A small automation firm supplies driverless carriers to assembly plants and hospital stores. Its customers move goods in Euro containers between stations, and staff now push them on trolleys. The firm needs a bin-carrying autonomous mobile robot that takes containers from a station, drives among people and hands them over unaided. Staff on foot also load it by hand and give it orders on a touchscreen at standing height.

The stations stand to the right of the route, set back behind a kerb. Floors are dry, smooth concrete indoors, 5 to 35 °C, with some ramps. Technicians change worn wheels on site with hand tools.

The firm welds, machines, prints and assembles in house. It buys castings, mouldings, sheet work, extrusions, rubber, springs, gears, circuit boards and coatings from nearby suppliers.

| Need | Target or limit |
|---|---|
| Volume | 40 a year |
| Load | two places for 600 x 400 containers up to 420 high; 40 kg a place, container included |
| Stations | belts 490 mm above the floor, step 10 mm at most; edge up to 250 mm from the robot's side |
| Outside size | 1,400 long, 820 wide, 1,350 high |
| Own mass, no containers | 160 kg at most |
| Travel | 0.9 m/s ahead or more, 10 per cent ramps |
| Energy | 24 V; 8 hours at a mean 150 W |
| Person leaning on the console | 300 N backward or down, without tipping or bending |
| Push on a person at a hand-over | 150 N at most |
| Safety | ISO 3691-4, driverless trucks |
| Cost | parts and shop work €18,000 each; tooling €30,000 in all |

**Design reasoning**

At the limits the robot weighs 160 kg and carries 80, so I size the drives for 240 kg. Three cases matter: stopping on the ramp, a laden container hanging out over the side, and a person leaning on the console.

**Getting a container across the gap**

I lay the containers side by side with their long sides across the robot. Laid lengthwise in a row they need 1,200 mm before any console or bumper, and the console alone stands 366 ahead of the tray. Lengthwise and abreast, two 417 mm lanes make 834, already too wide.

Belts fixed to the deck would be simplest. But their ends lie about 60 mm inside the bumper, and with 250 more to the station the gap exceeds 300, half a container. It would tip in. So each lane's two belts ride on a carriage that slides 350 mm out to the right on telescopic ball slides. The belt channels then end 291 mm past the widest bumper.

If the station stands a little low, the robot alone bears the container until its centre passes the outer pulleys, 627 out. With an 11.5 kg carriage 350 out, a light robot of 120 kg would then have its centre of mass (40 × 627 + 11.5 × 350) / 160 = 182 mm off the middle. A front caster trailing inward stands at 193, which leaves only 11. So a steel bar of 9.6 kg, 75 x 40 and 408 long, is welded onto the frame's left side tube, 290 from the middle. The robot then weighs 130 kg, and the 182 falls to (29,105 - 9.6 × 290) / 169.6 = 155. With both lanes out it would still be 264, and the robot would fall. Only one lane may therefore reach out at a time, and an inductive safety switch under each carriage tells the safety controller so.

The reach needs about 26 N to accelerate 51.5 kg at 0.5 m/s², plus perhaps 30 N of slide friction. Its 30 W gearmotor gives 130 N through a module 1.5 pinion and rack, and its current limit holds it to 145. The belts must drag 40 kg over polyethylene strips: about 98 N of friction and 20 to accelerate, or 3 N m at the 25.5 mm pitch radius. The 90 W worm gearmotor could give 6, at 0.2 m/s, but for the sake of people's hands I limit it to 3.4 and 85 mm/s. Its 40:1 worm holds the load, so I fit no brake there.

At the open end each belt runs back into its channel 7 mm above the channel's floor, enough to draw in a fingertip. A fixed guard, pinned between the channel's walls, leaves 1.5. The belts also have power only at a hand-over.

**Keeping weight on the drive wheels**

Two driven wheels near the middle let the robot turn on the spot, with casters at the corners. On a rigid frame the drive wheels could hang free at the foot of a ramp. Springs would cure that, but the deck would lean as a container crosses. I choose a rocker on each side, with the drive wheel 128 ahead of its pivot and a rear caster wheel 280 behind. Driving ahead, the drive wheel takes 280/408, or 69 per cent, of the pivot's load, and sideways the deck stays level.

I put the body's centre of mass at x 94. The pivots, at x -62, then bear (414 - 94)/476 = 67 per cent of it, and with the rockers' own weight the drive wheels get about half of everything. A 1 m/s² stop down the ramp asks for a friction of 1.98/(0.5 × 9.81) = 0.40, and I estimate 0.48 with only the front lane laden. Dry rubber gives 0.6. Pivots midway between wheel and caster would leave about a third of the weight on the drives and use up nearly all of that.

Climbing steadily takes 234 N of slope and 35 of rolling drag, or 13.5 N m a wheel. A 200 W motor gives 0.64 × 25 × 0.9 = 14 N m behind its 25:1 planetary gearbox. The downhill stop takes 24, against a peak of 30. Two 6205 bearings reach into the dished wheel, centred 223.5 and 244.5 from the robot's middle. The tyre's centre, at 240, falls between them, so the weight passes the gearbox by.

**Seeing and being leaned on**

A safety scanner looks ahead from low in the nose, and ultrasonic pairs on column and console look for table tops above its plane. From 1 m/s the stop takes 550 mm. Astern only a switching strip behind foam guards, so I limit speed there to 0.2 m/s: 30 mm to stop, with 54 mm of foam over the strip.

The touchscreen stands on a column at the nose, clear of the lanes, with its middle some 1,070 mm above the floor for people on foot. Its spine is 80 x 40 x 4 box section in 6061. At the console's top edge 300 N makes 258 N m at the foot; over 17.8 cm³ that is 14.5 MPa.

**Building forty a year**

The tooling limit settles the covers. Injection moulds for a nose this size would use it up, so the flat and singly curved covers are 2 mm 5052 sheet, laser cut and bent. Only the nose and the column's foot cover are vacuum-formed ABS. Forming asks for draft: 3 degrees under the nose's bulge, 8 on the foot cover.

The frame is welded from 30 x 30 x 2 tube in S235, sawn and drilled. An 8 mm 6061 top plate, routed and tapped, closes it. The rocker's carrier is milled from 40 mm 6061 bar and is alike above and below its axle, so one piece serves both sides. Shafts, pinions and racks are C45. The scanner's guard, one a robot, is sintered in PA12, and so are the belts' guards. Bumpers are moulded foam, and the side pair shares one mould. I buy gearmotors, slides, casters, belts, battery, scanner, safety controller and screen.

**Wiring, assembly and service**

The battery feeds the drives through two contactors in series. A third feeds the lanes, and closes only while the wheels stand braked. Logic has its own supply, so the encoders keep count through a stop. Wheel cables rise in loops that take the rocker's swing, each carriage's cables run in an energy chain of 38 mm radius, and the console's go up inside the spine.

The frame is welded and coated, then gets its rockers, front casters, electrics, bumpers, top plate and panels. Column and nose follow. The two lanes are built and wired on a tray at the bench, lowered on, held by four M8 bolts reached through the empty lanes, and plugged in. The console comes last.

For a new tyre the robot goes on a stand, the charging plate is taken off, the pivot pin is drawn and the whole rocker drops out. With the tray off, the electronics plate lifts out through the top plate.

**Check against the brief**

Four changes called for below are not yet in the model that follows, and all hold up its release: a lock for each rocker, a stop at each lane's open end, a heavier ballast or a prop against tipping sideways, and a lower force limit for the reach.

- Volume: 40 a year suits these processes.
- Load: two lanes at 40 kg each. The lanes' drive forces are met, 56 N of 130 for the reach and 118 of 133 for the belts. The slides' load rating with a container's centre 627 out has to be checked with their maker; their stiffness is to be tested, and so is stability sideways, where a 130 kg robot keeps 38 mm. A hand would have to press on the container with some 145 N to tip it; without the ballast 40 would do. Someone leaning there can press harder, so a heavier ballast or a prop has to be worked out.
- Stations: reach met, 291 mm for 250. The belts stand at 492; the step with a laden carriage fully out is to be tested.
- Size: met, 1,245 x 734 x 1,215.
- Mass: budgeted at 138 kg with three empty containers, about 130 without. A piece-by-piece tally comes nearer 146 without. Both are under 160, ballast included; to be weighed.
- Travel: speed met, 1 m/s. For the ramp the torque isn't shown at the mass limit, as 13.5 N m of 14 rests on guessed drag and gearbox losses. The peak of 30 covers a short climb; if the motors overheat in a test of a long one, they need a 30:1 gearbox, which still allows 1 m/s. The rockers droop 5 degrees, and I estimate a need of 4.4 with the casters swung round. Tail buffers 10 mm high, like those at the nose, would give just 4.4 and no margin, so the tail's are 8. At full droop the rear bumper clears the floor by only 1 mm. Droop and clearance are both to be tested.
- Energy: met with a new pack, 24 V × 60 Ah / 150 W = 9.6 hours from full to empty; 8 hours leave a sixth in reserve. A pack that has aged below 50 Ah must be replaced. What it holds at 5 °C, and how warm the closed body gets at 35, are to be tested.
- Leaning: met downward, where 300 N at the console's front edge makes 109 N m about the front casters, against some 420. Backward it is missed: the robot does not tip over, but rocks back 5 degrees onto its buffers. Some 455 N m holds a 130 kg robot about its rear casters, slightly less as it leans, against 359. The spine is far from bending, at 14.5 MPa against some 115 even where welding softens it; the welds at its foot and head are to be tested. A lock must hold each rocker to the frame while the wheels stand braked; its strength has to be worked out.
- Push on a person: the reach is limited to a steady 145 N, which leaves hardly any margin; it needs only some 56, so that limit must come down before release. At 150 mm/s a laden carriage would knock with 0.58 J, which asks for 8 mm of give, more than a hand has; the reach is held to 75 mm/s, which asks for 2. The belts' motor could give 7.5 N m, and at 25.5 mm that is 294 N. Its current limit is set at 3.4 N m, for 133 N, between the 118 I reckon with and the 150 allowed; friction and push are both to be measured. At 0.2 m/s a 40 kg container on the belts would also knock with 0.8 J, which asks for 11 mm of give; they are held to 85 mm/s, which asks for 2. Neither sum counts the motor's spinning rotor or its push, so both knocks are to be tested at these speeds. If either passes 150 N, its speed must fall or, for the reach, the carriage's end needs a soft edge.
- Safety standard: missed as long as no stop keeps a container from leaving a lane's open end; the rest is to be assessed.
- Wheel change with hand tools: met, once the robot has been lifted onto its stand. Lifting 130 to 146 kg takes a hoist or jack on site, which has to be agreed with the buyer.
- Cost: not costed, neither the €18,000 a robot nor the €30,000 of tooling; suppliers' quotes and the firm's own shop hours have to settle both before release. Laser-cut sheet, formed covers and pieces that serve both sides are there for it.

Some weak spots remain, and I accept only the last. A backward push of about 155 N on the console's top edge lifts an empty 130 kg robot's front casters, and about 100 N does so with only the rear lane laden. It then rocks back onto its buffers; that is the price of pivots close behind the wheels. No stop stands at a lane's open end. One must stand there, and drop only for a hand-over; its drive and its strength have to be worked out. The charging strips hang only 26 mm above the floor.

design.py (build123d, millimetres) builds the pieces and their assembly, and ends with product, the parts list, where each made piece names the folder of its shop programs. Its other words: bodies: what moves as one, the first standing still; joins: how the copies of a body hold; joints: a tree, each at 0 in the pose drawn; stops: copies that meet at the end of a range; couples: gears, screws, belts and cables; rolls: how it runs on the floor; cables: drawn only; order: each copy with the way it comes from, and how far; show: about six seconds of the product at work; along: threaded on before the wire is fixed; carries: the load of its use; yearly: how many are made in a year; spec: the ratings, loads, sizes and flows of such a product; drives: what moves each axis; tools: tool points with their payload. Part 1 of 5:

FILE: design.py
"""Driverless carrier for two lanes of Euro containers. X points to the nose, Y to the left; the origin lies on the floor between the lanes."""
from functools import cache
from math import acos, asin, atan2, cos, degrees, hypot, pi, radians, sin, sqrt, tan

from build123d import *


# Body
REAR, FRONT, HALF, CORNER_R = -404, 570, 315, 40
BULGE_X, BULGE_R, BULGE_BLEND, BULGE_Z, BULGE_EDGE, BULGE_DRAFT = 492, 180, 100, 142, 8, 3
CLEARANCE, PANEL_TOP, PANEL_BOTTOM, SKIN, SEAM = 32, 322, 150, 2, 0.8
DECK_T, DECK_LIP, DECK_EDGE = 8, 2, 5
DECK_Z = PANEL_TOP + DECK_T
DECK_WINDOW, DECK_WINDOW_X, DECK_WINDOW_R = (700, 468), 0, 30  # service opening under the tray
NOSE_X, NOSE_T, TRIM_GAP = FRONT - CORNER_R, 4, 0.3
PANEL_FLANGE, PANEL_FLANGE_X, PANEL_RETURN_Y, RELIEF = 32, (-358, 490), 255, 2
SIDE_SCREWS = [(-346 + 157 * k, 294) for k in range(6)]
NOSE_SCREWS = [(x, s * y) for x, y in ((547, 288), (555, 214), (602, 122)) for s in (1, -1)]
REAR_SCREWS = [(-383, y) for y in (-180, 0, 180)]
RIM_W, RIM_T = 30, 15
SILL_Z, SILL_TOP, ARCH_X, ARCH_TOP, ARCH_LEAN, ARCH_R, EAR_X, EAR_W, EAR_TOP = 157, 168, (-352, 37), 250, 18, (45, 30), 512, 28, 210
SILL_SCREWS, SILL_CLIPS = [(-116, 238), (EAR_X, 194)], [(33, 162), (278, 162)]
SILL_TAB, SILL_TAB_HOLE = (30, 30, 4), 21.5
GRILLE_AT, GRILLE, GRILLE_HOLES, GRILLE_FIELD, GRILLE_PITCH, GRILLE_D = (-80, 282), (112, 58, 1), (98, 34), (84, 42), 6, 4
LENS_Z, LENS_H, LENS_T, LENS_X, LENS_Y, LENS_SCREW_X, LENS_SCREW_Y = 269.5, 27, 2, 500, 217, 507, 225
LAMP_WINDOW_Y, LAMP_WINDOW_H, LAMP_BLOCK, LAMP_BOARD, LAMP_HOLES = (238, 300), 19, (16, 14, 42), (76, 40), 28
START_AT, SWITCH_AT, PANEL_HOLE = (-134, 109), (201, 115), 22.3  # 22 mm control units, IEC 60947-5-1
ISOLATOR_AT, CHARGE_SOCKET_AT, RELEASE_AT, FUSES_AT = (120, 250), (-120, 250), (-45, 250), [(30, 250), (200, 238), (-200, 238)]
PLUG_D, PLUG_T, PLUG_L, PLUG_RELIEF = 36, 3, 16, (6.2, 3)
FOOT_X, FOOT_Y, FOOT_H, FOOT_T, FOOT_DRAFT, FOOT_EDGE = 418, 255, 32, 3.5, 8, 10
FOOT_CORNER, FOOT_WAIST, FOOT_ROUND_X, FOOT_ROUND_R, FOOT_BLEND = (527, 70), (578, 110), 540, 125, 30
FOOT_BLOCKS, FOOT_BLOCK_D = [(460, 110), (460, -110)], 24
BUMPER_Z, BUMPER_H, BUMPER_OUT, BUMPER_X, BUMPER_EDGE, BUMPER_DRAFT = 92, 112, 48, (-355, 529), 14, 2
TAIL_OUT, TAIL_X, TAIL_R, TAIL_H = 52, -464, 62, 114
RAIL_Z, RAIL_L, RAIL_BOLTS, RAIL_CABLE, TAIL_RAIL_END, TAIL_FLANGE_L, TAIL_BOLTS = 38, 820, (-360, -130, 130, 360), 250, -346, 280, (-100, 100)
EDGE_STRIP, EDGE_STRIP_L, TAIL_STRIP_END = (14, 6), 810, -359  # switching strips behind the foam; the rear one runs round both corners
BUMPER_HOLLOW = (76, 30)  # height and depth; a rib across it bears on the strip
TAIL_CORNER = (REAR + CORNER_R, HALF - CORNER_R)

# Scanner
SCAN_X, SCAN_R, SCAN_BACK, SCAN_Z = 598, 54, 68, (62, 112, 214)
GUARD_R, GUARD_BORE, GUARD_FLOOR, GUARD_BLEND, CHEEK_X, COLLAR_R, COLLAR_GAP, COLLAR_BRIDGE, NOTCH_TOP = 68, 58, 38, 11, -12, 61, 56, 134, 152
CHIN_TOP, CHIN_EDGE, CHIN_X, CHIN_R = 72, 8, 6, 120
GUARD_SCREW_AT = (612, 78)
CLEAT, CLEAT_HOLE = (16, 24, 8), 4
SCAN_SCREWS, SCAN_BOLT_Y, SCAN_BRACKET, CHIN_SCREWS = [(s * 36, z) for s in (1, -1) for z in (128, 196)], 70, (170, 80, 3), [(-8, 25), (-8, -25)]

# Frame, all of it
AXLE_X, TUBE, TUBE_WALL, TUBE_R, FRAME_Z = 66, 30, 2, 3, 155
FRAME_LOW, FRAME_TOP = FRAME_Z - TUBE / 2, FRAME_Z + TUBE / 2
SIDE_TUBE_Y, CROSS_L, END_MITRE = HALF - SKIN - TUBE / 2, 2 * (HALF - SKIN - TUBE), 35
WHEEL_TUBE, BAY_TUBE, END_TUBE, END_BOLT_Z, DECK_TAP_Y = 118, 314, 446, 158, 100  # from the axle
RIVET_NUT, RIVET_NUT_L = {3: 5, 4: 6, 6: 9}, {3: 9, 4: 11, 6: 14}  # hole and length by thread
POST_D, POST_THREAD, POST_L, POST_FOOT = 16, 22, PANEL_TOP - FRAME_TOP, 12  # the foot passes through both walls of its tube
CORNER_POST_D, CORNER_NECK, CORNER_POST_L = 20, 16, POST_L + DECK_T - 0.2  # the neck brings the thread up through the top plate
CORNER_POSTS = [(AXLE_X + a * END_TUBE, s * 288) for a in (1, -1) for s in (1, -1)]
MODULE_POSTS = [(AXLE_X + a * BAY_TUBE, s * 251) for a in (1, -1) for s in (1, -1)]
COLUMN_POSTS = [(AXLE_X + END_TUBE, s * 38) for s in (1, -1)]
HEEL_POSTS = [(AXLE_X + BAY_TUBE, s * 60) for s in (1, -1)]  # the second row that takes a push on the console
STAY_Y, STAY_T, STAY_TIP, STAY_TURN = 266.5, 3, 10, 65  # two behind each corner of the tail rail
BALLAST, BALLAST_X, BALLAST_Y = (408, 40, 75), 106, 290  # on the left side tube, against a laden lane that reaches out to the right
PAN_Z, PAN_T, PAN_W, PAN_TOP, PAN_WINDOW, PAN_LIP = 35, 3, 288, 160, (210, 60), (120, 30)
PAN_HALF, PAN_FLOOR, PAN_GAP = BAY_TUBE - TUBE / 2, PAN_Z + PAN_T, 92  # the wheel motors drop out between the two pans
CASTER_X, CASTER_Y, CASTER_W, CASTER_HOLES, CASTER_RIM = 380, 225, 32, (60, 80), 12
FRONT_CASTER, REAR_CASTER = (100, 32, 132), (80, 28, 107)  # wheel, trail and height
CASTER_PLATE, CASTER_PLATE_BORE = (162, 106, 8), 56

# Drive units; lengths along the axle count from the robot's middle
WHEEL_R, TRACK, TYRE_W, TYRE_EDGE, RIM_D, RIM_BORE, HUB_D, HUB_L = 100, 480, 50, 5, 170, 156, 48, 26
# Each wheel carrier is a rocker with the drive wheel before its pivot and a rear caster behind it. The pivots lie close behind the tyres, under a cross tube: the braked
# drive wheels bear about half of the weight, and the front casters stay down in a safety stop, however the lanes are laden. X counts from the axle
CARRIER_Y, CARRIER_T, CARRIER_HEAD, CARRIER_WAIST, NOSE_TIP, TAIL_TIP, CARRIER_R = 180, 40, 90, 48, 14, 14, 12
CARRIER_NOSE, CARRIER_TAIL, WAIST_X, TAIL_TAPER, PIVOT_X = 130, -335, (-270, -95), 14, -128
PIVOT_BUSH, PIVOT_FLANGE, PIVOT_SCREWS = (20, 23, 16.5, 30, 1.5), (48, 5), 36  # flanged bush ISO 3547
LUG_T, LUG_HALF, LUG_NECK, LUG_FLOAT = 5, 26, 90, 0.4
LUG_Y = CARRIER_T / 2 + PIVOT_BUSH[4] + LUG_FLOAT + LUG_T / 2
PIVOT_L = round(2 * LUG_Y + LUG_T + 2)
ARM_T, ARM_END, ARM_BOLTS = 8, -291, [(x, s * 10) for x in (-303, -324) for s in (1, -1)]
BUFFER, LOW_BUFFER, BUFFER_STUD, TAIL_BUFFER_Y = (20, 10), (20, 8), 10, 216  # under the frame's cross tubes, they end the rocker's swing; the low ones stand at the tail
GEAR_D, GEAR_L, GEAR_PILOT, GEAR_PCD, GEAR_SHAFT, GEAR_SHAFT_L, GEAR_KEY, GEAR_RATIO = 60, 60, 40, 52, 14, 35, (5, 25, 20), 25  # size 60 planetary gearbox, key DIN 6885 A 5x5x25
MOTOR_D, MOTOR_L, BRAKE_D, BRAKE_L, ENCODER_D, ENCODER_L = 80, 58, 70, 30, 50, 18
HOUSING_Y, HOUSING_D, HOUSING_L, HOUSING_FLANGE, HOUSING_PCD, HOUSING_SPIGOT, HOUSING_WAIST = 200, 62, 52, (90, 8), 76, 3, 46
WHEEL_BEARING, WHEEL_SEATS = (25, 52, 15, 33.6), (16, 37)  # 6205
COLLAR_D, COLLAR_L, HUB_GAP, AXLE_THREAD, AXLE_THREAD_L, AXLE_RELIEF, AXLE_KEY = 32, 30, 4, 16, 27, (13, 4), (8, 7, 22, 4)  # key DIN 6885
AXLE_BORE = GEAR_SHAFT + 0.04  # a keyed slide fit, set with anti-fretting paste; with the spigots' play it takes up 0.05 of run-out
HUB_Z, AXLE_WASHER = HOUSING_L + HUB_GAP, (40, 17, 6)  # DIN 7349

# Electrics
BATTERY, BATTERY_X, STRAP_W, STRAP_GAP, STRAP_PAD = (156, 286, 200), -149, 25, (1, 2), (140, 3)
CHARGE_PLATE, CHARGE_SCREWS, CHARGE_STRIP, CHARGE_STRIP_Y, CHARGE_STUD_X = (200, 130, 6), (176, 110), (160, 25, 3), 28, 68
CONTACT_D, CONTACT_COLLAR, CONTACT_WAY, TERMINAL = 10, (14, 3), 30, (9, 1, 7, 18)  # brass bushes take the studs' clamping force past the plastic
SHELF_Z, SHELF_X, SHELF_W, SHELF_SLOT = 190, (170, 440), 460, (348, 28, 150)
SHELF_POSTS = [(AXLE_X + x, s * DECK_TAP_Y) for x in (WHEEL_TUBE, BAY_TUBE) for s in (1, -1)]
# Bought boxes: size, distance between their two screws along X and Y, places
SERVO_DRIVE = ((75, 110, 32), (55, 90), [(245, 70), (245, -70)])
CONTACTOR = ((44, 60, 55), (28, 44), [(325, 40), (325, -40), (325, -105)])  # two in series for all drives, then one for the module alone
FUSE_HOLDER = ((44, 36, 30), (28, 20), FUSES_AT)
PRECHARGE = ((20, 50, 16), (0, 40), [(325, 105)])
COMPUTER = ((180, 115, 55), (150, 90), [(335, -172)])
SAFETY_UNIT = ((110, 90, 70), (86, 66), [(300, 172)])
CONVERTER = ((50, 90, 30), (0, 70), [(405, 172)])
MODULE_SOCKET = ((64, 30, 35), (48, 0), [(-305, 258)])  # hangs under the top plate behind the left sill
ON_SHELF = (COMPUTER, SAFETY_UNIT, CONVERTER)
# Boards: size, distance between their holes, place
BOARD_T, BOARD_POST = 1.6, 10
IO_BOARD = ((120, 80), (110, 70), (265, 45))
SONAR_BOARD = ((90, 60), (80, 50), (265, -52))
LANE_BOARD = ((120, 90), (110, 80), (15, 10))
# Where the plugs stand on the boards
IO_PLUGS = {"supply": (-40, 31), "fan": (-20, 31), "left lamp": (0, 31), "computer": (40, 31),
            "battery": (-40, -31), "speaker": (-20, -31), "right lamp": (0, -31), "sonar board": (20, -31), "drives": (40, -31)}
SONAR_PLUGS = {"link": (20, 22), "left": (24, -22), "right": (0, -22), "console": (-24, -22)}
LANE_PLUGS = {"supply": (-30, 35), "belts": (28, -35), "reach": (30, 35), "near eye": (-41, -37), "far eye": (-28, -37), "home": (-13, -37)}
LAMP_PLUG = (-8, -14)

# Column
COLUMN_X, COLUMN_R, COLUMN_BACK, FLARE_Z, FLARE_R, FLARE_END = 574, 75, 502, 700, 600, 401
FLARE_ANGLE = degrees(asin((FLARE_Z - FLARE_END) / FLARE_R))
FLARE_X = COLUMN_BACK - FLARE_R * (1 - cos(radians(FLARE_ANGLE)))
COLUMN_SCREWS, COLUMN_SONARS = [(x, 385) for x in (433, 494, 558)], [(547, 471 + 117 * k) for k in range(4)]
SPINE, SPINE_WALL, BACK_SCREWS, SPINE_HOLE = (80, 40), 4, (730, 980), (16, 418)
SPINE_X = COLUMN_BACK + SKIN + SPINE[0] / 2
SHOE_T, SHOE_R, SHOE_X, SHOE_H, SHOE_TONGUE, SHOE_BOLTS, SPINE_WAY = 5, 6.5, (425, 566), 67, (614, 48), [(600, 32), (600, -32)], (56, 28)
HEAD_U, HEAD_FLANGE_U, HEAD_DROP, HEAD_SCREW, HEAD_BOLTS, HEAD_WAY = (108, 245), (136, 180), 36, (158, 26), [(u, s * 40) for u in (122, 222) for s in (1, -1)], (160, 64, 28)

# Console, in its own frame: X runs down the slope, Z stands on the top face
CONSOLE_AT, SLOPE, CONSOLE_L, CONSOLE_W, CONSOLE_H, CONSOLE_R, LID_H, CONSOLE_STRIP, LID_GAP = (501, 0, 1195), 38, 375, 458, 128, 50, 38, 37, 0.4
STRIP_U, STRIP_DROP = CONSOLE_L - CONSOLE_STRIP * sin(radians(SLOPE)), CONSOLE_STRIP * cos(radians(SLOPE))
SCREEN_U, BEZEL, GLASS, SCREEN_BODY, SCREEN_HOLES = 205, (266, 338, 9), (185, 246), (226, 298, 46), (246, 318)
STOP_U, ANTENNA_AT, USB_U, USB_Z, USB_HOLES, USB_WINDOW = 37, (60, -20), (173, 224), -18, 27, (15, 8)
TOP_SONARS, STRIP_SONAR_Y, LOW_SONAR_Z = (310, 188), 136, -53
RIB_U, RIB_H = (104, 240), 32
TAB_Z, TAB, TAB_HOLE, SIDE_TABS, FRONT_TABS, REAR_TABS = -44, (24, 20, 4), 12, (100, 273), (-205, -38, 38, 205), (-150, 150)
TUB_SCREW_Y, TUB_SCREW_ANGLE = 210, 20
SONAR_PITCH, SONAR_SCREWS, SONAR_CAN, SONAR_HOLE, BOOT, BOOT_COLLAR = 30, 20, 16, 20.4, (54, 27, 1.5), (20, 3)

# Tray
TRAY, TRAY_R, TRAY_Z, TRAY_T, SKIRT_Z = (824, 610), 30, 404, 3, 367
TRAY_RAIL_Y, TRAY_RAIL_L, TRAY_RAIL_W, TRAY_END_X, DOWEL_X, DOWEL_D, ACCESS_D = 272, 810, 36, 358, 150, 10, 15
TRAY_END_GAP = 0.8  # the tray's ends bear on the rails' webs and stand clear of their flanges
TRAY_RAIL_H = TRAY_Z - TRAY_T - DECK_Z

# Lanes, about a lane's middle
LANE_X, LANE_W, LANE_L, LANE_H, TROUGH_T, REACH = 209, 417, 620, 99, 2, 350
LANE_INNER, LANE_FLOOR = LANE_W / 2 - TROUGH_T, TRAY_Z + TROUGH_T
TROUGH_HOLE, THREAD_MOUTH = 6.4, 5.2  # the countersunk heads reach through the sheet
LANE_SCREWS = [(s * 60, -285) for s in (1, -1)]
TROUGH_SCREWS = [(s * 185, y) for s in (1, -1) for y in (-222, 222, 284)]  # from below, beside the tray's rails: they hold the walls down when the lane reaches out
MODULE_WAYS = [(0, MODULE_POSTS[0][1]), (95, MODULE_POSTS[1][1])]  # a driver reaches the module's four bolts from above, through the empty lanes
SLIDE_Z, SLIDE_W, SLIDE_H, SLIDE_L, SLIDE_SCREWS, RUNNER_SCREWS = 433, 19, 45, 610, (-275, -194, -114, 114, 275), (-200, 40, 270)
LANE_GUIDE, LANE_GUIDE_Z, LANE_GUIDE_LEAD, LANE_GUIDE_EDGE, LANE_GUIDE_SCREWS = (18, 616, 20), 493, (14, 90), 7, (-213, 0, 213)
CARRIAGE_Z, CARRIAGE_T, CARRIAGE_END, CARRIAGE_SIDE, CARRIAGE_STOP, FORK_GAP, FORK_Y, FORK_LIP = 417, 3, 308, 38, 103, 110, -170, (200, 24)
CARRIAGE_HALF, CARRIAGE_TOP = LANE_INNER - SLIDE_W, CARRIAGE_Z + CARRIAGE_T
BELT_X, BELT_W, BELT_T, PULLEY_Z, PULLEY_D, PULLEY_W, IDLER_Y, DRIVE_Y = 148, 32, 3.5, 464, 49, 40, -277, 273
PULLEY_TEETH, PULLEY_GROOVE, BELT_PITCH, BELT_TOOTH = 16, (3.6, 5.8, 2.6), 10, (3.5, 5.3, 2.5)  # T10 profile, DIN 7721
BELT_TOP = PULLEY_Z + PULLEY_D / 2 + BELT_T
CHANNEL_W, CHANNEL_H, CHANNEL_WALL, CHANNEL_R, CHANNEL_END = 62, 68, 9, 20, 232
CHANNEL_SCREWS, CHANNEL_TRAVEL = (-230, -10), 8  # both stand clear of the trough when the lane reaches out
CHANNEL_DOTS, CHANNEL_DOT_D = [(-284, 434), (-248, 458), (-237, 434), (-219, 447), (-195, 434)], 3.5
CHANNEL_WINDOWS, CHANNEL_WINDOW, PIN_Y, PIN_Z, PIN_D = (-85, 30, 145), (95, 28, 450), (-215, -10, 195), 480, 6
CHANNEL_SLOTS = [(180, 30, -120), (160, 30, 90)]
HEAD_Y, HEAD_SCREWS, WORM_SCREWS = (236, 298), [(s * 13, DRIVE_Y) for s in (1, -1)], [(-24, 12), (-24, -12)]
JACK_X, JACK_Z, JACK_L, JACK_THREAD, JACK_WAY = (CHANNEL_W - CHANNEL_WALL) / 2, 440, 70, 12, 8  # screws in the head push the channel out and so tension its belt
NIP_Y, NIP_TOP, NIP_GAP, NIP_SCREWS = 291, 490, 1.5, [(s * 12, 483) for s in (1, -1)]  # fills the wedge between belt and end wall
IDLER_GUARD_TOP, GUARD_PIN = 456, (-300, 436)  # fills the gap under the belt at the open end
CHANNEL_PINS = [(y, PIN_Z) for y in PIN_Y] + [GUARD_PIN]
LANE_BEARING, LANE_SHOULDER, CLIP, SHAFT_END, SHAFT_FLAT, SHAFT_FLOAT = (12, 28, 8, 17.1), 24, (10, 20, 1.2), 3.5, 1, 0.6  # 6001 and DIN 6799
IDLER_SPAN, CROSS_SPAN = CHANNEL_W + SHAFT_FLOAT, 2 * BELT_X + CHANNEL_W + SHAFT_FLOAT
BED_Y, BED_T, BED_RIDGE = (-248, 228), 16, 1.5
WORM_BOX, WORM_MOTOR, WORM_HUB = (52, (-32, 25), (-41, 25)), (48, 125, -19), (24, 14)
PINION_Y, MODULE, PINION_TEETH, PINION_W, RACK_Y, RACK_W, RACK_H, RACK_SCREWS = -130, 1.5, 24, 7.5, (-155, 245), 16, 8, (-130, 35, 200)
PINION_R = MODULE * PINION_TEETH / 2
PINION_GAP = 2.5  # room over the pinion for the laden carriage's floor
RACK_X = -PINION_R + MODULE - RACK_W / 2 - 2
REACH_MOTOR, REACH_PILOT, REACH_PCD, REACH_SHAFT, REACH_FLAT, REACH_COLLAR, REACH_THREAD = (42, 125), 22, 35, 8, 3, 12, 9
PINION_RECESS, PINION_WASHER = (12, 2.5, 0.8), (9, 3.2, 0.8)  # an M3 screw in the shaft's centre thread draws the pinion onto its collar; washer DIN 9021
EYES, EYE, EYE_HOLES = [(80, -140), (40, 235)], (32, 20, 13), 24
HOME_AT, HOME_D, HOME_L, HOME_GAP = (RACK_X, 224), 12, 50, 1.5  # M12 x 1 sensor under the rack's end
# The energy chain stands upright: its upper run lies in a slot of the trough, its bend passes through the tray, and its lower run lies on a shelf
CHAIN_X, CHAIN_R, CHAIN_H, CHAIN_ENDS, CHAIN_SLOT, CHAIN_SHELF = -70, 38, 10, (225, 45), (26, -170, 262), (-150, 80)
CHAIN_BRACKET, CHAIN_TUNNEL, CHAIN_SCREWS = (22, 30, 6.5), (18, 6), 11
CHAIN_Z = CARRIAGE_Z - CHAIN_BRACKET[2]
CHAIN_LOW = CHAIN_Z - 2 * CHAIN_R
CARRIAGE_WAY, WAY_D = (CHAIN_X, 275), 30

# Euro containers
BIN, BIN_R, BIN_FOOT, BIN_RIB, BIN_WALL, BIN_T, TALL_BIN, LOW_BIN = (400, 600), 14, 15, 13, 2.5, 3, 420, 235
BIN_BANDS, BIN_END_RIBS, BIN_SIDE_RIBS, BIN_GRIP = (21, 54, 35), 143, (66, 88, 252), (120, 72)

PITCH = {3: 0.5, 4: 0.7, 5: 0.8, 6: 1, 8: 1.25}
PASS = {3: 3.4, 4: 4.5, 5: 5.5, 6: 6.6, 8: 9}
X, Y, Z = Vector(1, 0, 0), Vector(0, 1, 0), Vector(0, 0, 1)
SIDES = (1, -1)
UP = (Align.CENTER, Align.CENTER, Align.MIN)
CUT, KEEP = Mode.SUBTRACT, Mode.INTERSECT


# Sketches and features that many pieces share

def outline(*corners):
    """A face through corners (x, y) or (x, y, radius)."""
    with BuildSketch(mode=Mode.PRIVATE) as face:
        Polygon(*[c[:2] for c in corners], align=None)
        for x, y, r in [c for c in corners if len(c) == 3 and c[2]]:
            fillet(face.vertices().sort_by_distance((x, y, 0))[0], r)
    return face.sketch


def rect(x0, x1, y0, y1, r=0):
    return outline((x0, y0, r), (x1, y0, r), (x1, y1, r), (x0, y1, r))


def pad(w, h, r=0, x=0, y=0):
    return rect(x - w / 2, x + w / 2, y - h / 2, y + h / 2, r)


def slot(length, width, x=0, y=0, angle=0):
    with BuildSketch(mode=Mode.PRIVATE) as face:
        with Locations((x, y)):
            SlotOverall(length, width, rotation=angle)
    return face.sketch


def horseshoe(back, r):
    """Straight from x = back to 0, then a half circle."""
    with BuildSketch(mode=Mode.PRIVATE) as face:
        with BuildLine():
            Polyline((0, r), (back, r), (back, -r), (0, -r))
            ThreePointArc((0, -r), (r, 0), (0, r))
        make_face()
    return face.sketch


def folded(t, r, *path):
    """The section of a bent sheet that lies t to the left of path; r is the inner radius of its bends."""
    points = [Vector(*p) for p in path]
    ways = [(b - a).normalized() for a, b in zip(points, points[1:])]
    right, left = [], []
    for p, a, b in zip(points, [ways[0], *ways], [*ways, ways[-1]]):
        q, turn = p + Z.cross(a + b) * t / (1 + a.dot(b)), a.cross(b).Z
        radii = (0, 0) if abs(turn) < 1e-9 else (r + t, r) if turn > 0 else (r, r + t)
        right.append((p.X, p.Y, radii[0]))
        left.append((q.X, q.Y, radii[1]))
    return outline(*right, *left[::-1])


def prism(face, axis, start, end, mode=Mode.ADD):
    """Extrudes a sketch along an axis. Its coordinates are (y, z) for X, (x, z) for Y and (x, y) for Z."""
    plane = Plane.YZ.offset(start) if axis is X else Plane.XZ.offset(-start) if axis is Y else Plane.XY.offset(start)
    extrude(plane * face, amount=abs(end - start), dir=axis if end > start else -axis, mode=mode)


def turned(*corners, mode=Mode.ADD):
    """Revolves a profile of (diameter, z) about Z."""
    revolve(Plane.XZ * outline(*[(c[0] / 2, *c[1:]) for c in corners]), Axis.Z, mode=mode)


def facing(point, way):
    """The place at point whose Z points along way."""
    return Location(Plane(point, z_dir=way))


def holes(points, way, d, depth, sink=0):
    """Holes that start at points and run along way; sink is the width of a 90 degree countersink."""
    with Locations(*[facing(p, way) for p in points]):
        Cylinder(d / 2, depth, align=UP, mode=CUT)
        if sink:
            Cone(sink / 2, d / 2, (sink - d) / 2, align=UP, mode=CUT)


def tapped(points, way, size, depth):
    """Blind threads, drilled three pitches deeper."""
    holes(points, way, size, depth)
    holes(points, way, round(size - PITCH[size] + 0.001, 1), depth + 3 * PITCH[size])


def sunk(points, way, size, depth, d=None):
    """Holes for countersunk screws ISO 10642."""
    holes(points, way, d or PASS[size], depth, 2.24 * size)


def grid(dx, dy, x=0, y=0):
    return [(x + a * dx / 2, y + b * dy / 2) for a in SIDES for b in SIDES]


def circle_of(pcd, first=0, count=4):
    return [(pcd / 2 * cos(a), pcd / 2 * sin(a)) for a in (radians(first + 360 * k / count) for k in range(count))]


def level(points, z):
    return [(x, y, z) for x, y in points]


def box_screws(unit):
    """The two screws, across corners, of each copy of a bought box."""
    _, (dx, dy), places = unit
    return [(x + s * dx / 2, y + s * dy / 2) for x, y in places for s in SIDES]


def board_holes(board):
    return grid(*board[1], *board[2])


def plan(inset=0, bulge=True):
    """The body seen from above, inset from its skin."""
    with BuildSketch(mode=Mode.PRIVATE) as face:
        add(rect(REAR + inset, FRONT - inset, inset - HALF, HALF - inset, CORNER_R - inset))
        if bulge:
            with Locations((BULGE_X, 0)):
                Circle(BULGE_R - inset)
            fillet([v for v in face.vertices() if abs(v.X - FRONT + inset) < 0.01 and abs(v.Y) < BULGE_R], BULGE_BLEND + inset)
    return face.sketch


def sonar_holes(places):
    """The openings for ultrasonic pairs; a place lies on the outer skin, X along the pair."""
    with Locations(*places):
        with Locations(*[(s * SONAR_PITCH / 2, 0, -SKIN) for s in SIDES]):
            Cylinder(SONAR_HOLE / 2, SKIN, align=UP, mode=CUT)
        with Locations(*[(0, s * SONAR_SCREWS / 2, -SKIN) for s in SIDES]):
            Cylinder(PASS[3] / 2, SKIN, align=UP, mode=CUT)


CONSOLE = Pos(*CONSOLE_AT) * Rot(0, SLOPE, 0)
HEAD_SCREW_AT = tuple((CONSOLE * Pos(HEAD_SCREW[0], 0, -CONSOLE_H - HEAD_SCREW[1])).position)[::2]
UNDER_BULGE = Pos(FRONT, 0, BULGE_Z) * Rot(0, -BULGE_DRAFT, 0)
GUARD_SCREW_PLACES = [UNDER_BULGE * Pos(GUARD_SCREW_AT[0] - FRONT, s * GUARD_SCREW_AT[1], 0) * Rot(0, 0, 90 - 90 * s) for s in SIDES]
STRIP_WAY = Vector(cos(radians(SLOPE)), 0, sin(radians(SLOPE)))
COLUMN_SONAR_PLACES = [Location(Plane((x, s * COLUMN_R, z), Z, Y * s)) for s in SIDES for x, z in COLUMN_SONARS]
LID_SONAR_PLACES = [Pos(TOP_SONARS[0], s * TOP_SONARS[1], 0) for s in SIDES] + [Location(Plane(((STRIP_U + CONSOLE_L) / 2, s * STRIP_SONAR_Y, -STRIP_DROP / 2), Y, STRIP_WAY)) for s in SIDES]
TUB_SONAR_PLACES = [Location(Plane((CONSOLE_L, s * STRIP_SONAR_Y, LOW_SONAR_Z), Y, X)) for s in SIDES]
TUB_SCREW_PLACES = [Pos(CONSOLE_L - CONSOLE_R, s * TUB_SCREW_Y, CONSOLE_R - CONSOLE_H) * Rot(0, 90 + TUB_SCREW_ANGLE, 0) * Pos(0, 0, CONSOLE_R) for s in SIDES]
TAB_PLACES = ([Location(Plane((u, s * CONSOLE_W / 2, TAB_Z), X * -s, Y * s)) for s in SIDES for u in SIDE_TABS]
              + [Location(Plane((CONSOLE_L, y, TAB_Z), Y, X)) for y in FRONT_TABS] + [Location(Plane((0, y, TAB_Z), -Y, -X)) for y in REAR_TABS])


def under_console(depth):
    """The plane that lies depth under the console's top face."""
    return Plane(CONSOLE * Pos(0, 0, -depth))


# Covers

def make_top_plate():
    with BuildPart() as part:
        prism(plan(-DECK_LIP), Z, 0, DECK_T)
        fillet(part.edges().group_by(Axis.Z)[-1], DECK_EDGE)
        prism(pad(*DECK_WINDOW, DECK_WINDOW_R, DECK_WINDOW_X), Z, 0, DECK_T, CUT)
        prism(slot(*SPINE_WAY, SPINE_X), Z, 0, DECK_T, CUT)
        sunk(level([(x, s * y) for x, y in SIDE_SCREWS for s in SIDES] + NOSE_SCREWS + REAR_SCREWS, DECK_T), -Z, 5, DECK_T)
        sunk(level(MODULE_POSTS + HEEL_POSTS, DECK_T), -Z, 8, DECK_T)
        sunk(level(box_screws(MODULE_SOCKET), DECK_T), -Z, 4, DECK_T)
        holes(level(COLUMN_POSTS, 0), Z, PASS[8], DECK_T)
        holes(level(CORNER_POSTS, 0), Z, CORNER_NECK + 1, DECK_T)
        holes(level(SHELF_POSTS[2:], 0), Z, ACCESS_D, DECK_T)
        holes(level(SHOE_BOLTS + in_lanes(MODULE_WAYS), 0), Z, 8, DECK_T)
        holes(level(FOOT_BLOCKS, 0), Z, PASS[4], DECK_T)
        holes([(s * DOWEL_X, MODULE_POSTS[0][1], 0) for s in SIDES], Z, DOWEL_D - 0.02, DECK_T)
    return part.part


def make_lifting_plug():
    """Holds the top plate on a corner post, and gives way to an M8 eye bolt DIN 580. The robot is lifted with its module off."""
    d, wide = PLUG_RELIEF
    with BuildPart() as part:
        turned((0, -PLUG_L), (6, -PLUG_L), (8, 1 - PLUG_L), (8, -wide), (d, -wide), (d, 0), (PLUG_D, 0), (PLUG_D, 1), (PLUG_D - 4, PLUG_T), (0, PLUG_T))
        holes([(s * PLUG_D / 4, 0, PLUG_T) for s in SIDES], -Z, 4, PLUG_T)
    return part.part


def sill_outline(gap=0):
    """The sill with its arch and its ear, grown by gap."""
    (x0, x1), (r0, r1), end = ARCH_X, ARCH_R, NOSE_X - SEAM / 2 + gap
    ear, neck = EAR_W / 2 + gap, EAR_TOP - EAR_W / 2 - 1 + gap
    low = SILL_Z if not gap else PANEL_BOTTOM - gap
    return outline((x0 - gap, low), (end, low), (end, neck), (EAR_X + ear, neck), (EAR_X + ear, EAR_TOP + gap, ear - 1), (EAR_X - ear, EAR_TOP + gap, ear - 1),
                   (EAR_X - ear, SILL_TOP + gap, 8 - gap), (x1 + gap, SILL_TOP + gap, 5 - gap), (x1 - ARCH_LEAN + gap, ARCH_TOP + gap, r1 + gap), (x0 - gap, ARCH_TOP + gap, r0 + gap))


def make_left_panel():
    bend = PANEL_TOP - 2 * SKIN
    with BuildPart() as part:
        prism(folded(SKIN, CORNER_R - SKIN, (NOSE_X - SEAM / 2, HALF), (REAR, HALF), (REAR, PANEL_RETURN_Y)), Z, PANEL_BOTTOM, PANEL_TOP)
        x0, x1 = PANEL_FLANGE_X
        prism(rect(x0, x1, bend, PANEL_TOP), Y, HALF - SKIN, HALF, CUT)
        for x in (x0 - RELIEF / 2, x1 + RELIEF / 2):
            prism(slot(8 * SKIN, RELIEF, x, PANEL_TOP - SKIN / 2 + SKIN, 90), Y, HALF - SKIN, HALF, CUT)
        prism(folded(SKIN, SKIN, (HALF, bend - SKIN), (HALF, PANEL_TOP), (HALF - PANEL_FLANGE, PANEL_TOP)), X, x0, x1)
        prism(sill_outline(SEAM), Y, HALF - SKIN, HALF, CUT)
        prism(pad(*GRILLE_FIELD, 4, *GRILLE_AT), Y, HALF - SKIN, HALF, CUT)
        holes([(x, HALF, z) for x, z in grid(*GRILLE_HOLES, *GRILLE_AT)], -Y, PASS[3], SKIN)
        holes([(LENS_SCREW_X, HALF, LENS_Z)], -Y, CLINCH[3][0], SKIN)
        holes(level(SIDE_SCREWS, PANEL_TOP), -Z, CLINCH[5][0], SKIN)
    return part.part


def make_right_panel():
    with BuildPart() as part:
        add(mirror(make_left_panel(), Plane.XZ, mode=Mode.PRIVATE))
    return part.part


def make_sill():
    with BuildPart() as part:
        prism(sill_outline(), Y, -SKIN / 2, SKIN / 2)
        holes([(x, -SKIN / 2, z) for x, z in SILL_SCREWS], Y, PASS[4], SKIN)
        holes([(x, -SKIN / 2, z) for x, z in SILL_CLIPS], Y, PASS[3], SKIN)
    return part.part


def tab(size, hole):
    """A nut plate with an M4 thread at the origin, hole from its upper edge."""
    w, h, t = size
    with BuildPart() as part:
        prism(rect(-w / 2, w / 2, hole - h, hole, 2), Z, -t, 0)
        holes([(0, 0, 0)], -Z, 4, t)
    return part.part


def make_sill_tab():
    return tab(SILL_TAB, SILL_TAB_HOLE)


def make_rear_panel():
    half = PANEL_RETURN_Y - SEAM
    with BuildPart() as part:
        prism(folded(SKIN, SKIN, (REAR + PANEL_FLANGE, PANEL_TOP), (REAR, PANEL_TOP), (REAR, PANEL_BOTTOM)), Y, -half, half)
        holes(level(REAR_SCREWS, PANEL_TOP), -Z, CLINCH[5][0], SKIN)
        holes([(REAR, s * SCAN_BOLT_Y, END_BOLT_Z) for s in SIDES], X, PASS[6], SKIN)
        holes([(REAR, y, z) for y, z in box_screws(FUSE_HOLDER)], X, PASS[4], SKIN)
        holes([(REAR, *at) for at in (ISOLATOR_AT, CHARGE_SOCKET_AT, RELEASE_AT, *FUSES_AT)], X, PANEL_HOLE, SKIN)
    return part.part


def make_grille():
    w, h, t = GRILLE
    across, rows = GRILLE_FIELD[0] // GRILLE_PITCH - 1, 7
    with BuildPart() as part:
        with BuildSketch():
            RectangleRounded(w, h, 3)
            with Locations(*[((k - (across - 1 - row % 2) / 2) * GRILLE_PITCH, (row - rows // 2) * GRILLE_PITCH * sin(pi / 3)) for row in range(rows) for k in range(across - row % 2)]):
                Circle(GRILLE_D / 2, mode=CUT)
            with GridLocations(*GRILLE_HOLES, 2, 2):
                Circle(PASS[3] / 2, mode=CUT)
        extrude(amount=t)
    return part.part


def make_lamp_lens():
    with BuildPart() as part:
        prism(folded(LENS_T, CORNER_R, (LENS_X, HALF), (FRONT, HALF), (FRONT, LENS_Y)), Z, -LENS_H / 2, LENS_H / 2)
        holes([(LENS_SCREW_X, HALF, 0)], Y, PASS[3], LENS_T)
        holes([(FRONT, LENS_SCREW_Y, 0)], X, PASS[3], LENS_T)
    return part.part


def bulge(inset, top):
    """The upper body down to the bulge's drafted underside."""
    with BuildPart() as part:
        prism(plan(inset), Z, CLEARANCE, top)
        split(bisect_by=Plane((FRONT, 0, BULGE_Z), z_dir=Z.rotate(Axis.Y, -BULGE_DRAFT)).offset(inset))
        fillet(part.faces().sort_by(Axis.Z)[0].edges(), BULGE_EDGE - inset)
    return part.part


@cache
def nose_form(inset, past=0):
    """The nose as a solid, inset from its skin; it runs past the piece above and below."""
    with BuildPart() as part:
        add(bulge(inset, PANEL_TOP + past))
        prism(plan(inset, False), Z, CLEARANCE - past, PANEL_TOP + past)
        split(bisect_by=Plane.YZ.offset(NOSE_X))
    return part.part


def scanner_slot():
    return outline((-GUARD_R, 0), (GUARD_R, 0), (GUARD_R, NOTCH_TOP, 10), (-GUARD_R, NOTCH_TOP, 10))


def lamp_window(side):
    return rect(*sorted(side * y for y in LAMP_WINDOW_Y), LENS_Z - LAMP_WINDOW_H / 2, LENS_Z + LAMP_WINDOW_H / 2, 6)


def make_nose():
    with BuildPart() as part:
        add(nose_form(0))
        add(nose_form(NOSE_T, NOSE_T), mode=CUT)
        split(bisect_by=Plane.XY.offset(PANEL_TOP - TRIM_GAP), keep=Keep.BOTTOM)
        for window in (scanner_slot(), lamp_window(1), lamp_window(-1)):
            prism(window, X, NOSE_X, BULGE_X + BULGE_R, CUT)
        holes([(NOSE_X, *at) for at in (START_AT, SWITCH_AT)], X, PANEL_HOLE, 2 * CORNER_R)
        holes([(NOSE_X, s * LENS_SCREW_Y, LENS_Z) for s in SIDES], X, PASS[3], 2 * CORNER_R)
        with Locations(*GUARD_SCREW_PLACES):
            Cylinder(PASS[3] / 2, NOSE_T, align=UP, mode=CUT)
    return part.part


def rim_outline():
    with BuildSketch(mode=Mode.PRIVATE) as face:
        add(plan(NOSE_T))
        add(plan(NOSE_T + RIM_W), mode=CUT)
        split(bisect_by=Plane.YZ.offset(NOSE_X + NOSE_T))
    return face.sketch


def make_nose_rim():
    with BuildPart() as part:
        prism(rim_outline(), Z, -RIM_T, 0)
        holes(level(NOSE_SCREWS, 0), -Z, 6, RIM_T)
    return part.part


def make_lamp_block():
    depth, w, h = LAMP_BLOCK
    with BuildPart() as part:
        prism(pad(h, w, 2), Z, 0, depth)
        holes([(x, 0, 0) for x in (-LAMP_HOLES / 2, 0, LAMP_HOLES / 2)], Z, 2.3, depth)
    return part.part


def chin(r, floor, back, top):
    """A round-nosed tub whose underside curves up toward the front."""
    reach = CHIN_R - (floor - CLEARANCE)
    with BuildPart() as part:
        prism(horseshoe(back, r), Z, floor, top)
        prism(outline((back, floor), (CHIN_X + reach, floor, reach), (CHIN_X + reach, floor + 2 * reach), (back, floor + 2 * reach)), Y, -2 * r, 2 * r, KEEP)
        fillet([e for e in part.edges() if e.bounding_box().max.Z < CHIN_TOP - 1 and e.center().X > back + 1 and hypot(max(e.position_at(0.5).X, 0), e.position_at(0.5).Y) > r - 0.01], CHIN_EDGE)
    return part.part


def make_scanner_guard():
    face, back, r = FRONT - SCAN_X, FRONT - NOSE_T - SCAN_X, GUARD_R - 0.3
    with BuildPart() as part:
        add(chin(r, CLEARANCE, back, CHIN_TOP))
        prism(rect(back, CHEEK_X, -r, r), Z, CHIN_TOP, BULGE_Z + 2)
        prism(horseshoe(back, COLLAR_R), Z, SCAN_Z[1], NOTCH_TOP - 1)
        add(guard_lip())
        prism(rect(back - NOSE_T, back, -r - 18, r + 18), Z, CLEARANCE, BULGE_Z - NOSE_T)
        tip, root = r + GUARD_BLEND + 1, face + GUARD_BLEND + 2
        prism(outline((face, -tip), (face + 1, -tip), (face + 1, -r, GUARD_BLEND - 0.5), (root, -r), (root, r), (face + 1, r, GUARD_BLEND - 0.5), (face + 1, tip), (face, tip)), Z, CLEARANCE, BULGE_Z)
        add(chin(GUARD_BORE, GUARD_FLOOR, back - NOSE_T, 2 * NOTCH_TOP - 60), mode=CUT)
        prism(rect(-COLLAR_GAP / 2, COLLAR_GAP / 2, CHIN_TOP + 1, COLLAR_BRIDGE), X, 0, GUARD_R, CUT)
        sunk(level(CHIN_SCREWS, CLEARANCE), Z, 4, GUARD_FLOOR - CLEARANCE)
    return part.part


def guard_lip():
    """The strip of the bulge's underside that the guard fills."""
    with BuildPart() as part:
        add(bulge(0, PANEL_TOP - NOSE_T))
        add(bulge(NOSE_T, PANEL_TOP), mode=CUT)
        prism(outline((0.3 - GUARD_R, 0), (GUARD_R - 0.3, 0), (GUARD_R - 0.3, NOTCH_TOP - 0.3, 9.7), (0.3 - GUARD_R, NOTCH_TOP - 0.3, 9.7)), X, FRONT - NOSE_T, BULGE_X + 2 * BULGE_R, KEEP)
    return Pos(-SCAN_X, 0, 0) * part.part


def make_guard_cleat():
    """Screwed inside the bulge, it backs the guard's lip against a knock from below."""
    w, length, t = CLEAT
    with BuildPart() as part:
        prism(pad(w, length, 2, 0, -CLEAT_HOLE), Z, 0, t)
        holes([(0, 0, 0)], Z, 2.3, t)
    return part.part


def foot_outline(inset):
    (x, r), (waist_x, waist_y), back = FOOT_CORNER, FOOT_WAIST, FOOT_X - 3 * FOOT_H
    inner = waist_x + (waist_x - x) * (waist_y - 60) / (FOOT_Y - waist_y)
    with BuildSketch(mode=Mode.PRIVATE) as face:
        add(outline((back, -FOOT_Y, 30), (x, -FOOT_Y, r), (inner, -60), (inner, 60), (x, FOOT_Y, r), (back, FOOT_Y, 30)))
        with Locations((FOOT_ROUND_X, 0)):
            Circle(FOOT_ROUND_R)
        fillet([v for v in face.vertices() if v.X > FOOT_ROUND_X and 60 < abs(v.Y) < FOOT_ROUND_R], FOOT_BLEND)
        if inset:
            offset(amount=-inset)
    return face.sketch


@cache
def foot_form(inset):
    """The foot cover as a solid, inset from its skin."""
    with BuildPart() as part:
        extrude(foot_outline(0 if not inset else inset / cos(radians(FOOT_DRAFT))), amount=FOOT_H - inset, dir=Z, taper=FOOT_DRAFT)
        fillet(part.faces().sort_by(Axis.Z)[-1].edges(), FOOT_EDGE - inset)
    return part.part


def column_notch():
    return Pos(COLUMN_X, 0) * horseshoe(FOOT_X - COLUMN_X - 2 * FOOT_H, COLUMN_R + SEAM)


def make_foot_cover():
    with BuildPart() as part:
        add(foot_form(0))
        add(foot_form(FOOT_T), mode=CUT)
        split(bisect_by=Plane.YZ.offset(FOOT_X))
        split(bisect_by=Plane.XY.offset(TRIM_GAP))
        prism(column_notch(), Z, 0, FOOT_H, CUT)
    return part.part


def make_foot_block():
    with BuildPart() as part:
        turned((5, 0), (FOOT_BLOCK_D - 1, 0), (FOOT_BLOCK_D, 0.5), (FOOT_BLOCK_D, FOOT_H - FOOT_T), (5, FOOT_H - FOOT_T))
    return part.part


def bumper_section(height, out):
    """The foam's section, Y outward from the body's skin."""
    lean = out * tan(radians(BUMPER_DRAFT))
    return outline((0, -height / 2), (out, lean - height / 2, BUMPER_EDGE), (out, height / 2 - lean, BUMPER_EDGE), (0, height / 2))


def hollow_section():
    """Two grooves and the strip's room between them, Y outward from the body's skin. The rib that is left rests on the strip."""
    (high, deep), (wide, thick), draft = BUMPER_HOLLOW, EDGE_STRIP, tan(radians(BUMPER_DRAFT))
    half = [(0, high / 2), (deep, high / 2 - deep * draft, 3), (deep, wide / 2 + (deep - thick) * draft, 3), (thick, wide / 2)]
    return outline(*half, *[(y, -z, *r) for y, z, *r in half[::-1]])


def round_tail(section, end, mode=Mode.ADD):
    """Leads a section (outward, z) across the tail, round both corners and along the flanks to x = end."""
    x, y = TAIL_CORNER
    extrude(Plane((REAR, -y, 0), -X, Y) * section, amount=2 * y, dir=Y, mode=mode)
    for s in SIDES:
        flank = Plane((x, s * HALF, 0), Y * s, X * s) * section
        revolve(flank, Axis((x, s * y, 0), Z * s), 90, mode=mode)
        extrude(flank, amount=end - x, dir=X, mode=mode)


def make_side_bumper():
    (x0, x1), half, lean = BUMPER_X, EDGE_STRIP_L / 2 + 2, BUMPER_HOLLOW[1] * tan(radians(BUMPER_DRAFT))
    with BuildPart(mode=Mode.PRIVATE) as hollow:
        prism(hollow_section(), X, AXLE_X - half, AXLE_X + half)
        prism(outline((AXLE_X - half, 0), (AXLE_X + half, 0), (AXLE_X + half - lean, BUMPER_HOLLOW[1]), (AXLE_X - half + lean, BUMPER_HOLLOW[1])), Z, -BUMPER_H, BUMPER_H, KEEP)
    with BuildPart() as part:
        prism(bumper_section(BUMPER_H, BUMPER_OUT), X, x0, x1 - BUMPER_OUT)
        revolve(Plane.YZ.offset(x1 - BUMPER_OUT) * bumper_section(BUMPER_H, BUMPER_OUT), Axis((x1 - BUMPER_OUT, 0, 0), -Z), 90)
        add(hollow.part, mode=CUT)
    return part.part

def make_rear_bumper():
    end, half = BUMPER_X[0] - 2, HALF + TAIL_OUT
    with BuildPart() as part:
        prism(outline((end, -half), (end, half), (TAIL_X, half, TAIL_R), (TAIL_X, -half, TAIL_R)), Z, -TAIL_H / 2, TAIL_H / 2)
        fillet([e for e in part.edges() if abs(e.center().Z) > TAIL_H / 2 - 1 and e.center().X < end - 1], BUMPER_EDGE)
        prism(plan(0, False), Z, -TAIL_H, TAIL_H, CUT)
        round_tail(hollow_section(), end, CUT)
    return part.part


def make_bumper_rail():
    with BuildPart() as part:
        prism(folded(SKIN, SKIN, (HALF, RAIL_Z), (HALF, FRAME_LOW), (CROSS_L / 2, FRAME_LOW)), X, -RAIL_L / 2, RAIL_L / 2)
        holes([(x, SIDE_TUBE_Y, FRAME_LOW) for x in RAIL_BOLTS], -Z, PASS[6], SKIN)
        holes([(s * RAIL_CABLE, HALF, BUMPER_Z) for s in SIDES], -Y, 10, SKIN)
    return part.part


def make_tail_rail():
    tube, half, top = AXLE_X - END_TUBE, TAIL_FLANGE_L / 2, FRAME_LOW - SKIN
    with BuildPart() as part:
        prism(folded(SKIN, CORNER_R - SKIN, (TAIL_RAIL_END, HALF), (REAR, HALF), (REAR, -HALF), (TAIL_RAIL_END, -HALF)), Z, RAIL_Z, top)
        prism(rect(-half, half, top - SKIN, top), X, REAR, REAR + SKIN, CUT)
        for s in SIDES:
            prism(slot(8 * SKIN, RELIEF, s * (half + RELIEF / 2), top + SKIN, 90), X, REAR, REAR + SKIN, CUT)
        prism(folded(SKIN, SKIN, (tube + TUBE / 2, FRAME_LOW), (REAR, FRAME_LOW), (REAR, top - 2 * SKIN)), Y, -half, half)
        holes([(tube, y, FRAME_LOW) for y in TAIL_BOLTS], -Z, PASS[6], SKIN)
        holes([(REAR, 0, BUMPER_Z)], X, 10, SKIN)
    return part.part


# Column and console

def flare(thickness=0):
    """The column's back line seen from the side, from its lower end up, and thickness in front of it."""
    r, a = FLARE_R + thickness, radians(FLARE_ANGLE)
    return [(COLUMN_BACK - FLARE_R + r * cos(a * f), FLARE_Z - r * sin(a * f)) for f in (1, 0.5, 0)]


def make_column_shell():
    top = CONSOLE_AT[2]
    with BuildLine(Plane.XY.offset(DECK_Z + 1)) as skin:
        Line((FLARE_X, COLUMN_R), (COLUMN_X, COLUMN_R))
        ThreePointArc((COLUMN_X, COLUMN_R), (COLUMN_X + COLUMN_R, 0), (COLUMN_X, -COLUMN_R))
        Line((COLUMN_X, -COLUMN_R), (FLARE_X, -COLUMN_R))
    wall = Shell([Face.extrude(edge, Z * top).split(under_console(CONSOLE_H + 2), Keep.BOTTOM) for edge in skin.edges()])
    inward = -SKIN if wall.faces().sort_by(Axis.X)[-1].normal_at().X > 0 else SKIN
    with BuildPart() as part:
        add(Solid.thicken(wall, inward))
        with BuildSketch(Plane.XZ):
            with BuildLine():
                ThreePointArc(*flare())
                Polyline(flare()[2], (COLUMN_BACK, top), (FLARE_X, top), flare()[0])
            make_face()
        extrude(amount=2 * COLUMN_R, both=True, mode=CUT)
        sonar_holes(COLUMN_SONAR_PLACES)
        holes([(x, -COLUMN_R, z) for x, z in COLUMN_SCREWS + [HEAD_SCREW_AT]], Y, PASS[5], 2 * COLUMN_R)
    return part.part


def make_column_back():
    top = round(Axis((COLUMN_BACK + SKIN, 0, 0), Z).intersect(under_console(CONSOLE_H + 2)).Z)
    with BuildPart() as part:
        with BuildSketch(Plane.XZ):
            with BuildLine():
                ThreePointArc(*flare())
                Polyline(flare()[2], (COLUMN_BACK, top), (COLUMN_BACK + SKIN, top), flare(SKIN)[2])
                ThreePointArc(*flare(SKIN))
                Line(flare()[0], flare(SKIN)[0])
            make_face()
        extrude(amount=COLUMN_R - SKIN - 0.4, both=True)
        holes([(COLUMN_BACK, 0, z) for z in BACK_SCREWS], X, PASS[4], SKIN)
    return part.part


def make_spine():
    w, d = SPINE
    with BuildPart() as part:
        prism(pad(w, d, 0, SPINE_X), Z, DECK_Z + SHOE_T, CONSOLE_AT[2])
        prism(pad(w - 2 * SPINE_WALL, d - 2 * SPINE_WALL, 0, SPINE_X), Z, DECK_Z, CONSOLE_AT[2], CUT)
        split(bisect_by=under_console(CONSOLE_H + SHOE_T), keep=Keep.BOTTOM)
        holes([(SPINE_X - w / 2, 0, z) for z in BACK_SCREWS], X, 4, SPINE_WALL)
        holes([(SPINE_X, -d / 2, SPINE_HOLE[1])], Y, SPINE_HOLE[0], d)
    return part.part


def make_column_shoe():
    y, (tip, half) = COLUMN_R - SKIN, SHOE_TONGUE
    with BuildPart() as part:
        prism(folded(SHOE_T, SHOE_R, (-y, SHOE_H), (-y, 0), (y, 0), (y, SHOE_H)), X, *SHOE_X)
        prism(outline((SHOE_X[1], -half), (tip, -half, 10), (tip, half, 10), (SHOE_X[1], half)), Z, 0, SHOE_T)
        prism(slot(*SPINE_WAY, SPINE_X), Z, 0, SHOE_T, CUT)
        holes(level(COLUMN_POSTS + SHOE_BOLTS, 0), Z, PASS[8], SHOE_T)
        holes([(x, -y, z - DECK_Z) for x, z in COLUMN_SCREWS], Y, 5, 2 * y)
    return part.part


def make_column_head():
    y, (u0, u1) = COLUMN_R - SKIN, HEAD_U
    flat = y - SHOE_T - SHOE_R - 3
    with BuildPart() as part:
        prism(folded(SHOE_T, SHOE_R, (y, -HEAD_DROP), (y, 0), (-y, 0), (-y, -HEAD_DROP)), X, *HEAD_FLANGE_U)
        prism(outline((u0, -flat, 3), (u1, -flat, 25), (u1, flat, 25), (u0, flat, 3)), Z, -SHOE_T, 0)
        prism(slot(*HEAD_WAY[1:], HEAD_WAY[0]), Z, -SHOE_T, 0, CUT)
        holes(level(HEAD_BOLTS, 0), -Z, CLINCH[6][0], SHOE_T)
        holes([(HEAD_SCREW[0], -y, -HEAD_SCREW[1])], Y, 5, 2 * y)
    return part.part


def make_console_lid():
    y, bend = CONSOLE_W / 2, 2 * SKIN
    profile = [(CONSOLE_L, -LID_H), (CONSOLE_L, -STRIP_DROP), (STRIP_U, 0), (0, 0), (0, -LID_H)]
    flat_end = STRIP_U - bend * tan(radians(90 - SLOPE) / 2)
    relief = [tuple(Vector(STRIP_U, 0) + Vector(across, -2 * bend).rotate(Axis.Z, SLOPE))[:2] for across in (-bend, bend)]
    with BuildPart() as part:
        prism(folded(SKIN, SKIN, *profile), Y, SKIN + 0.2 - y, y - SKIN - 0.2)
        for s in SIDES:
            prism(outline((-1, 1), (-1, -bend - 1), (flat_end, -bend - 1), *relief, (CONSOLE_L, 1)), Y, s * (y - bend - 1), s * y, CUT)
        prism(folded(SKIN, SKIN, (y, -LID_H), (y, 0), (-y, 0), (-y, -LID_H)), X, bend + 1, flat_end - 1)
        with BuildSketch(mode=Mode.PRIVATE) as ear:
            add(outline(profile[0], (*profile[1], bend), *profile[2:]))
            split(bisect_by=Plane.XZ.offset(bend + 1))
        for s in SIDES:
            prism(ear.sketch, Y, s * (y - SKIN), s * y)
        prism(pad(SCREEN_BODY[0] + 2, SCREEN_BODY[1] + 2, 3, SCREEN_U), Z, -SKIN, 0, CUT)
        holes(level(grid(*SCREEN_HOLES, SCREEN_U), 0), -Z, PASS[4], SKIN)
        holes([(STOP_U, 0, 0)], -Z, PANEL_HOLE, SKIN)
        holes([(0, *ANTENNA_AT)], X, 12.2, SKIN)
        for u in USB_U:
            prism(pad(*USB_WINDOW, 1, u, USB_Z), Y, -y, SKIN - y, CUT)
            holes([(u + s * USB_HOLES / 2, -y, USB_Z) for s in SIDES], Y, PASS[3], SKIN)
        sonar_holes(LID_SONAR_PLACES)
    return part.part
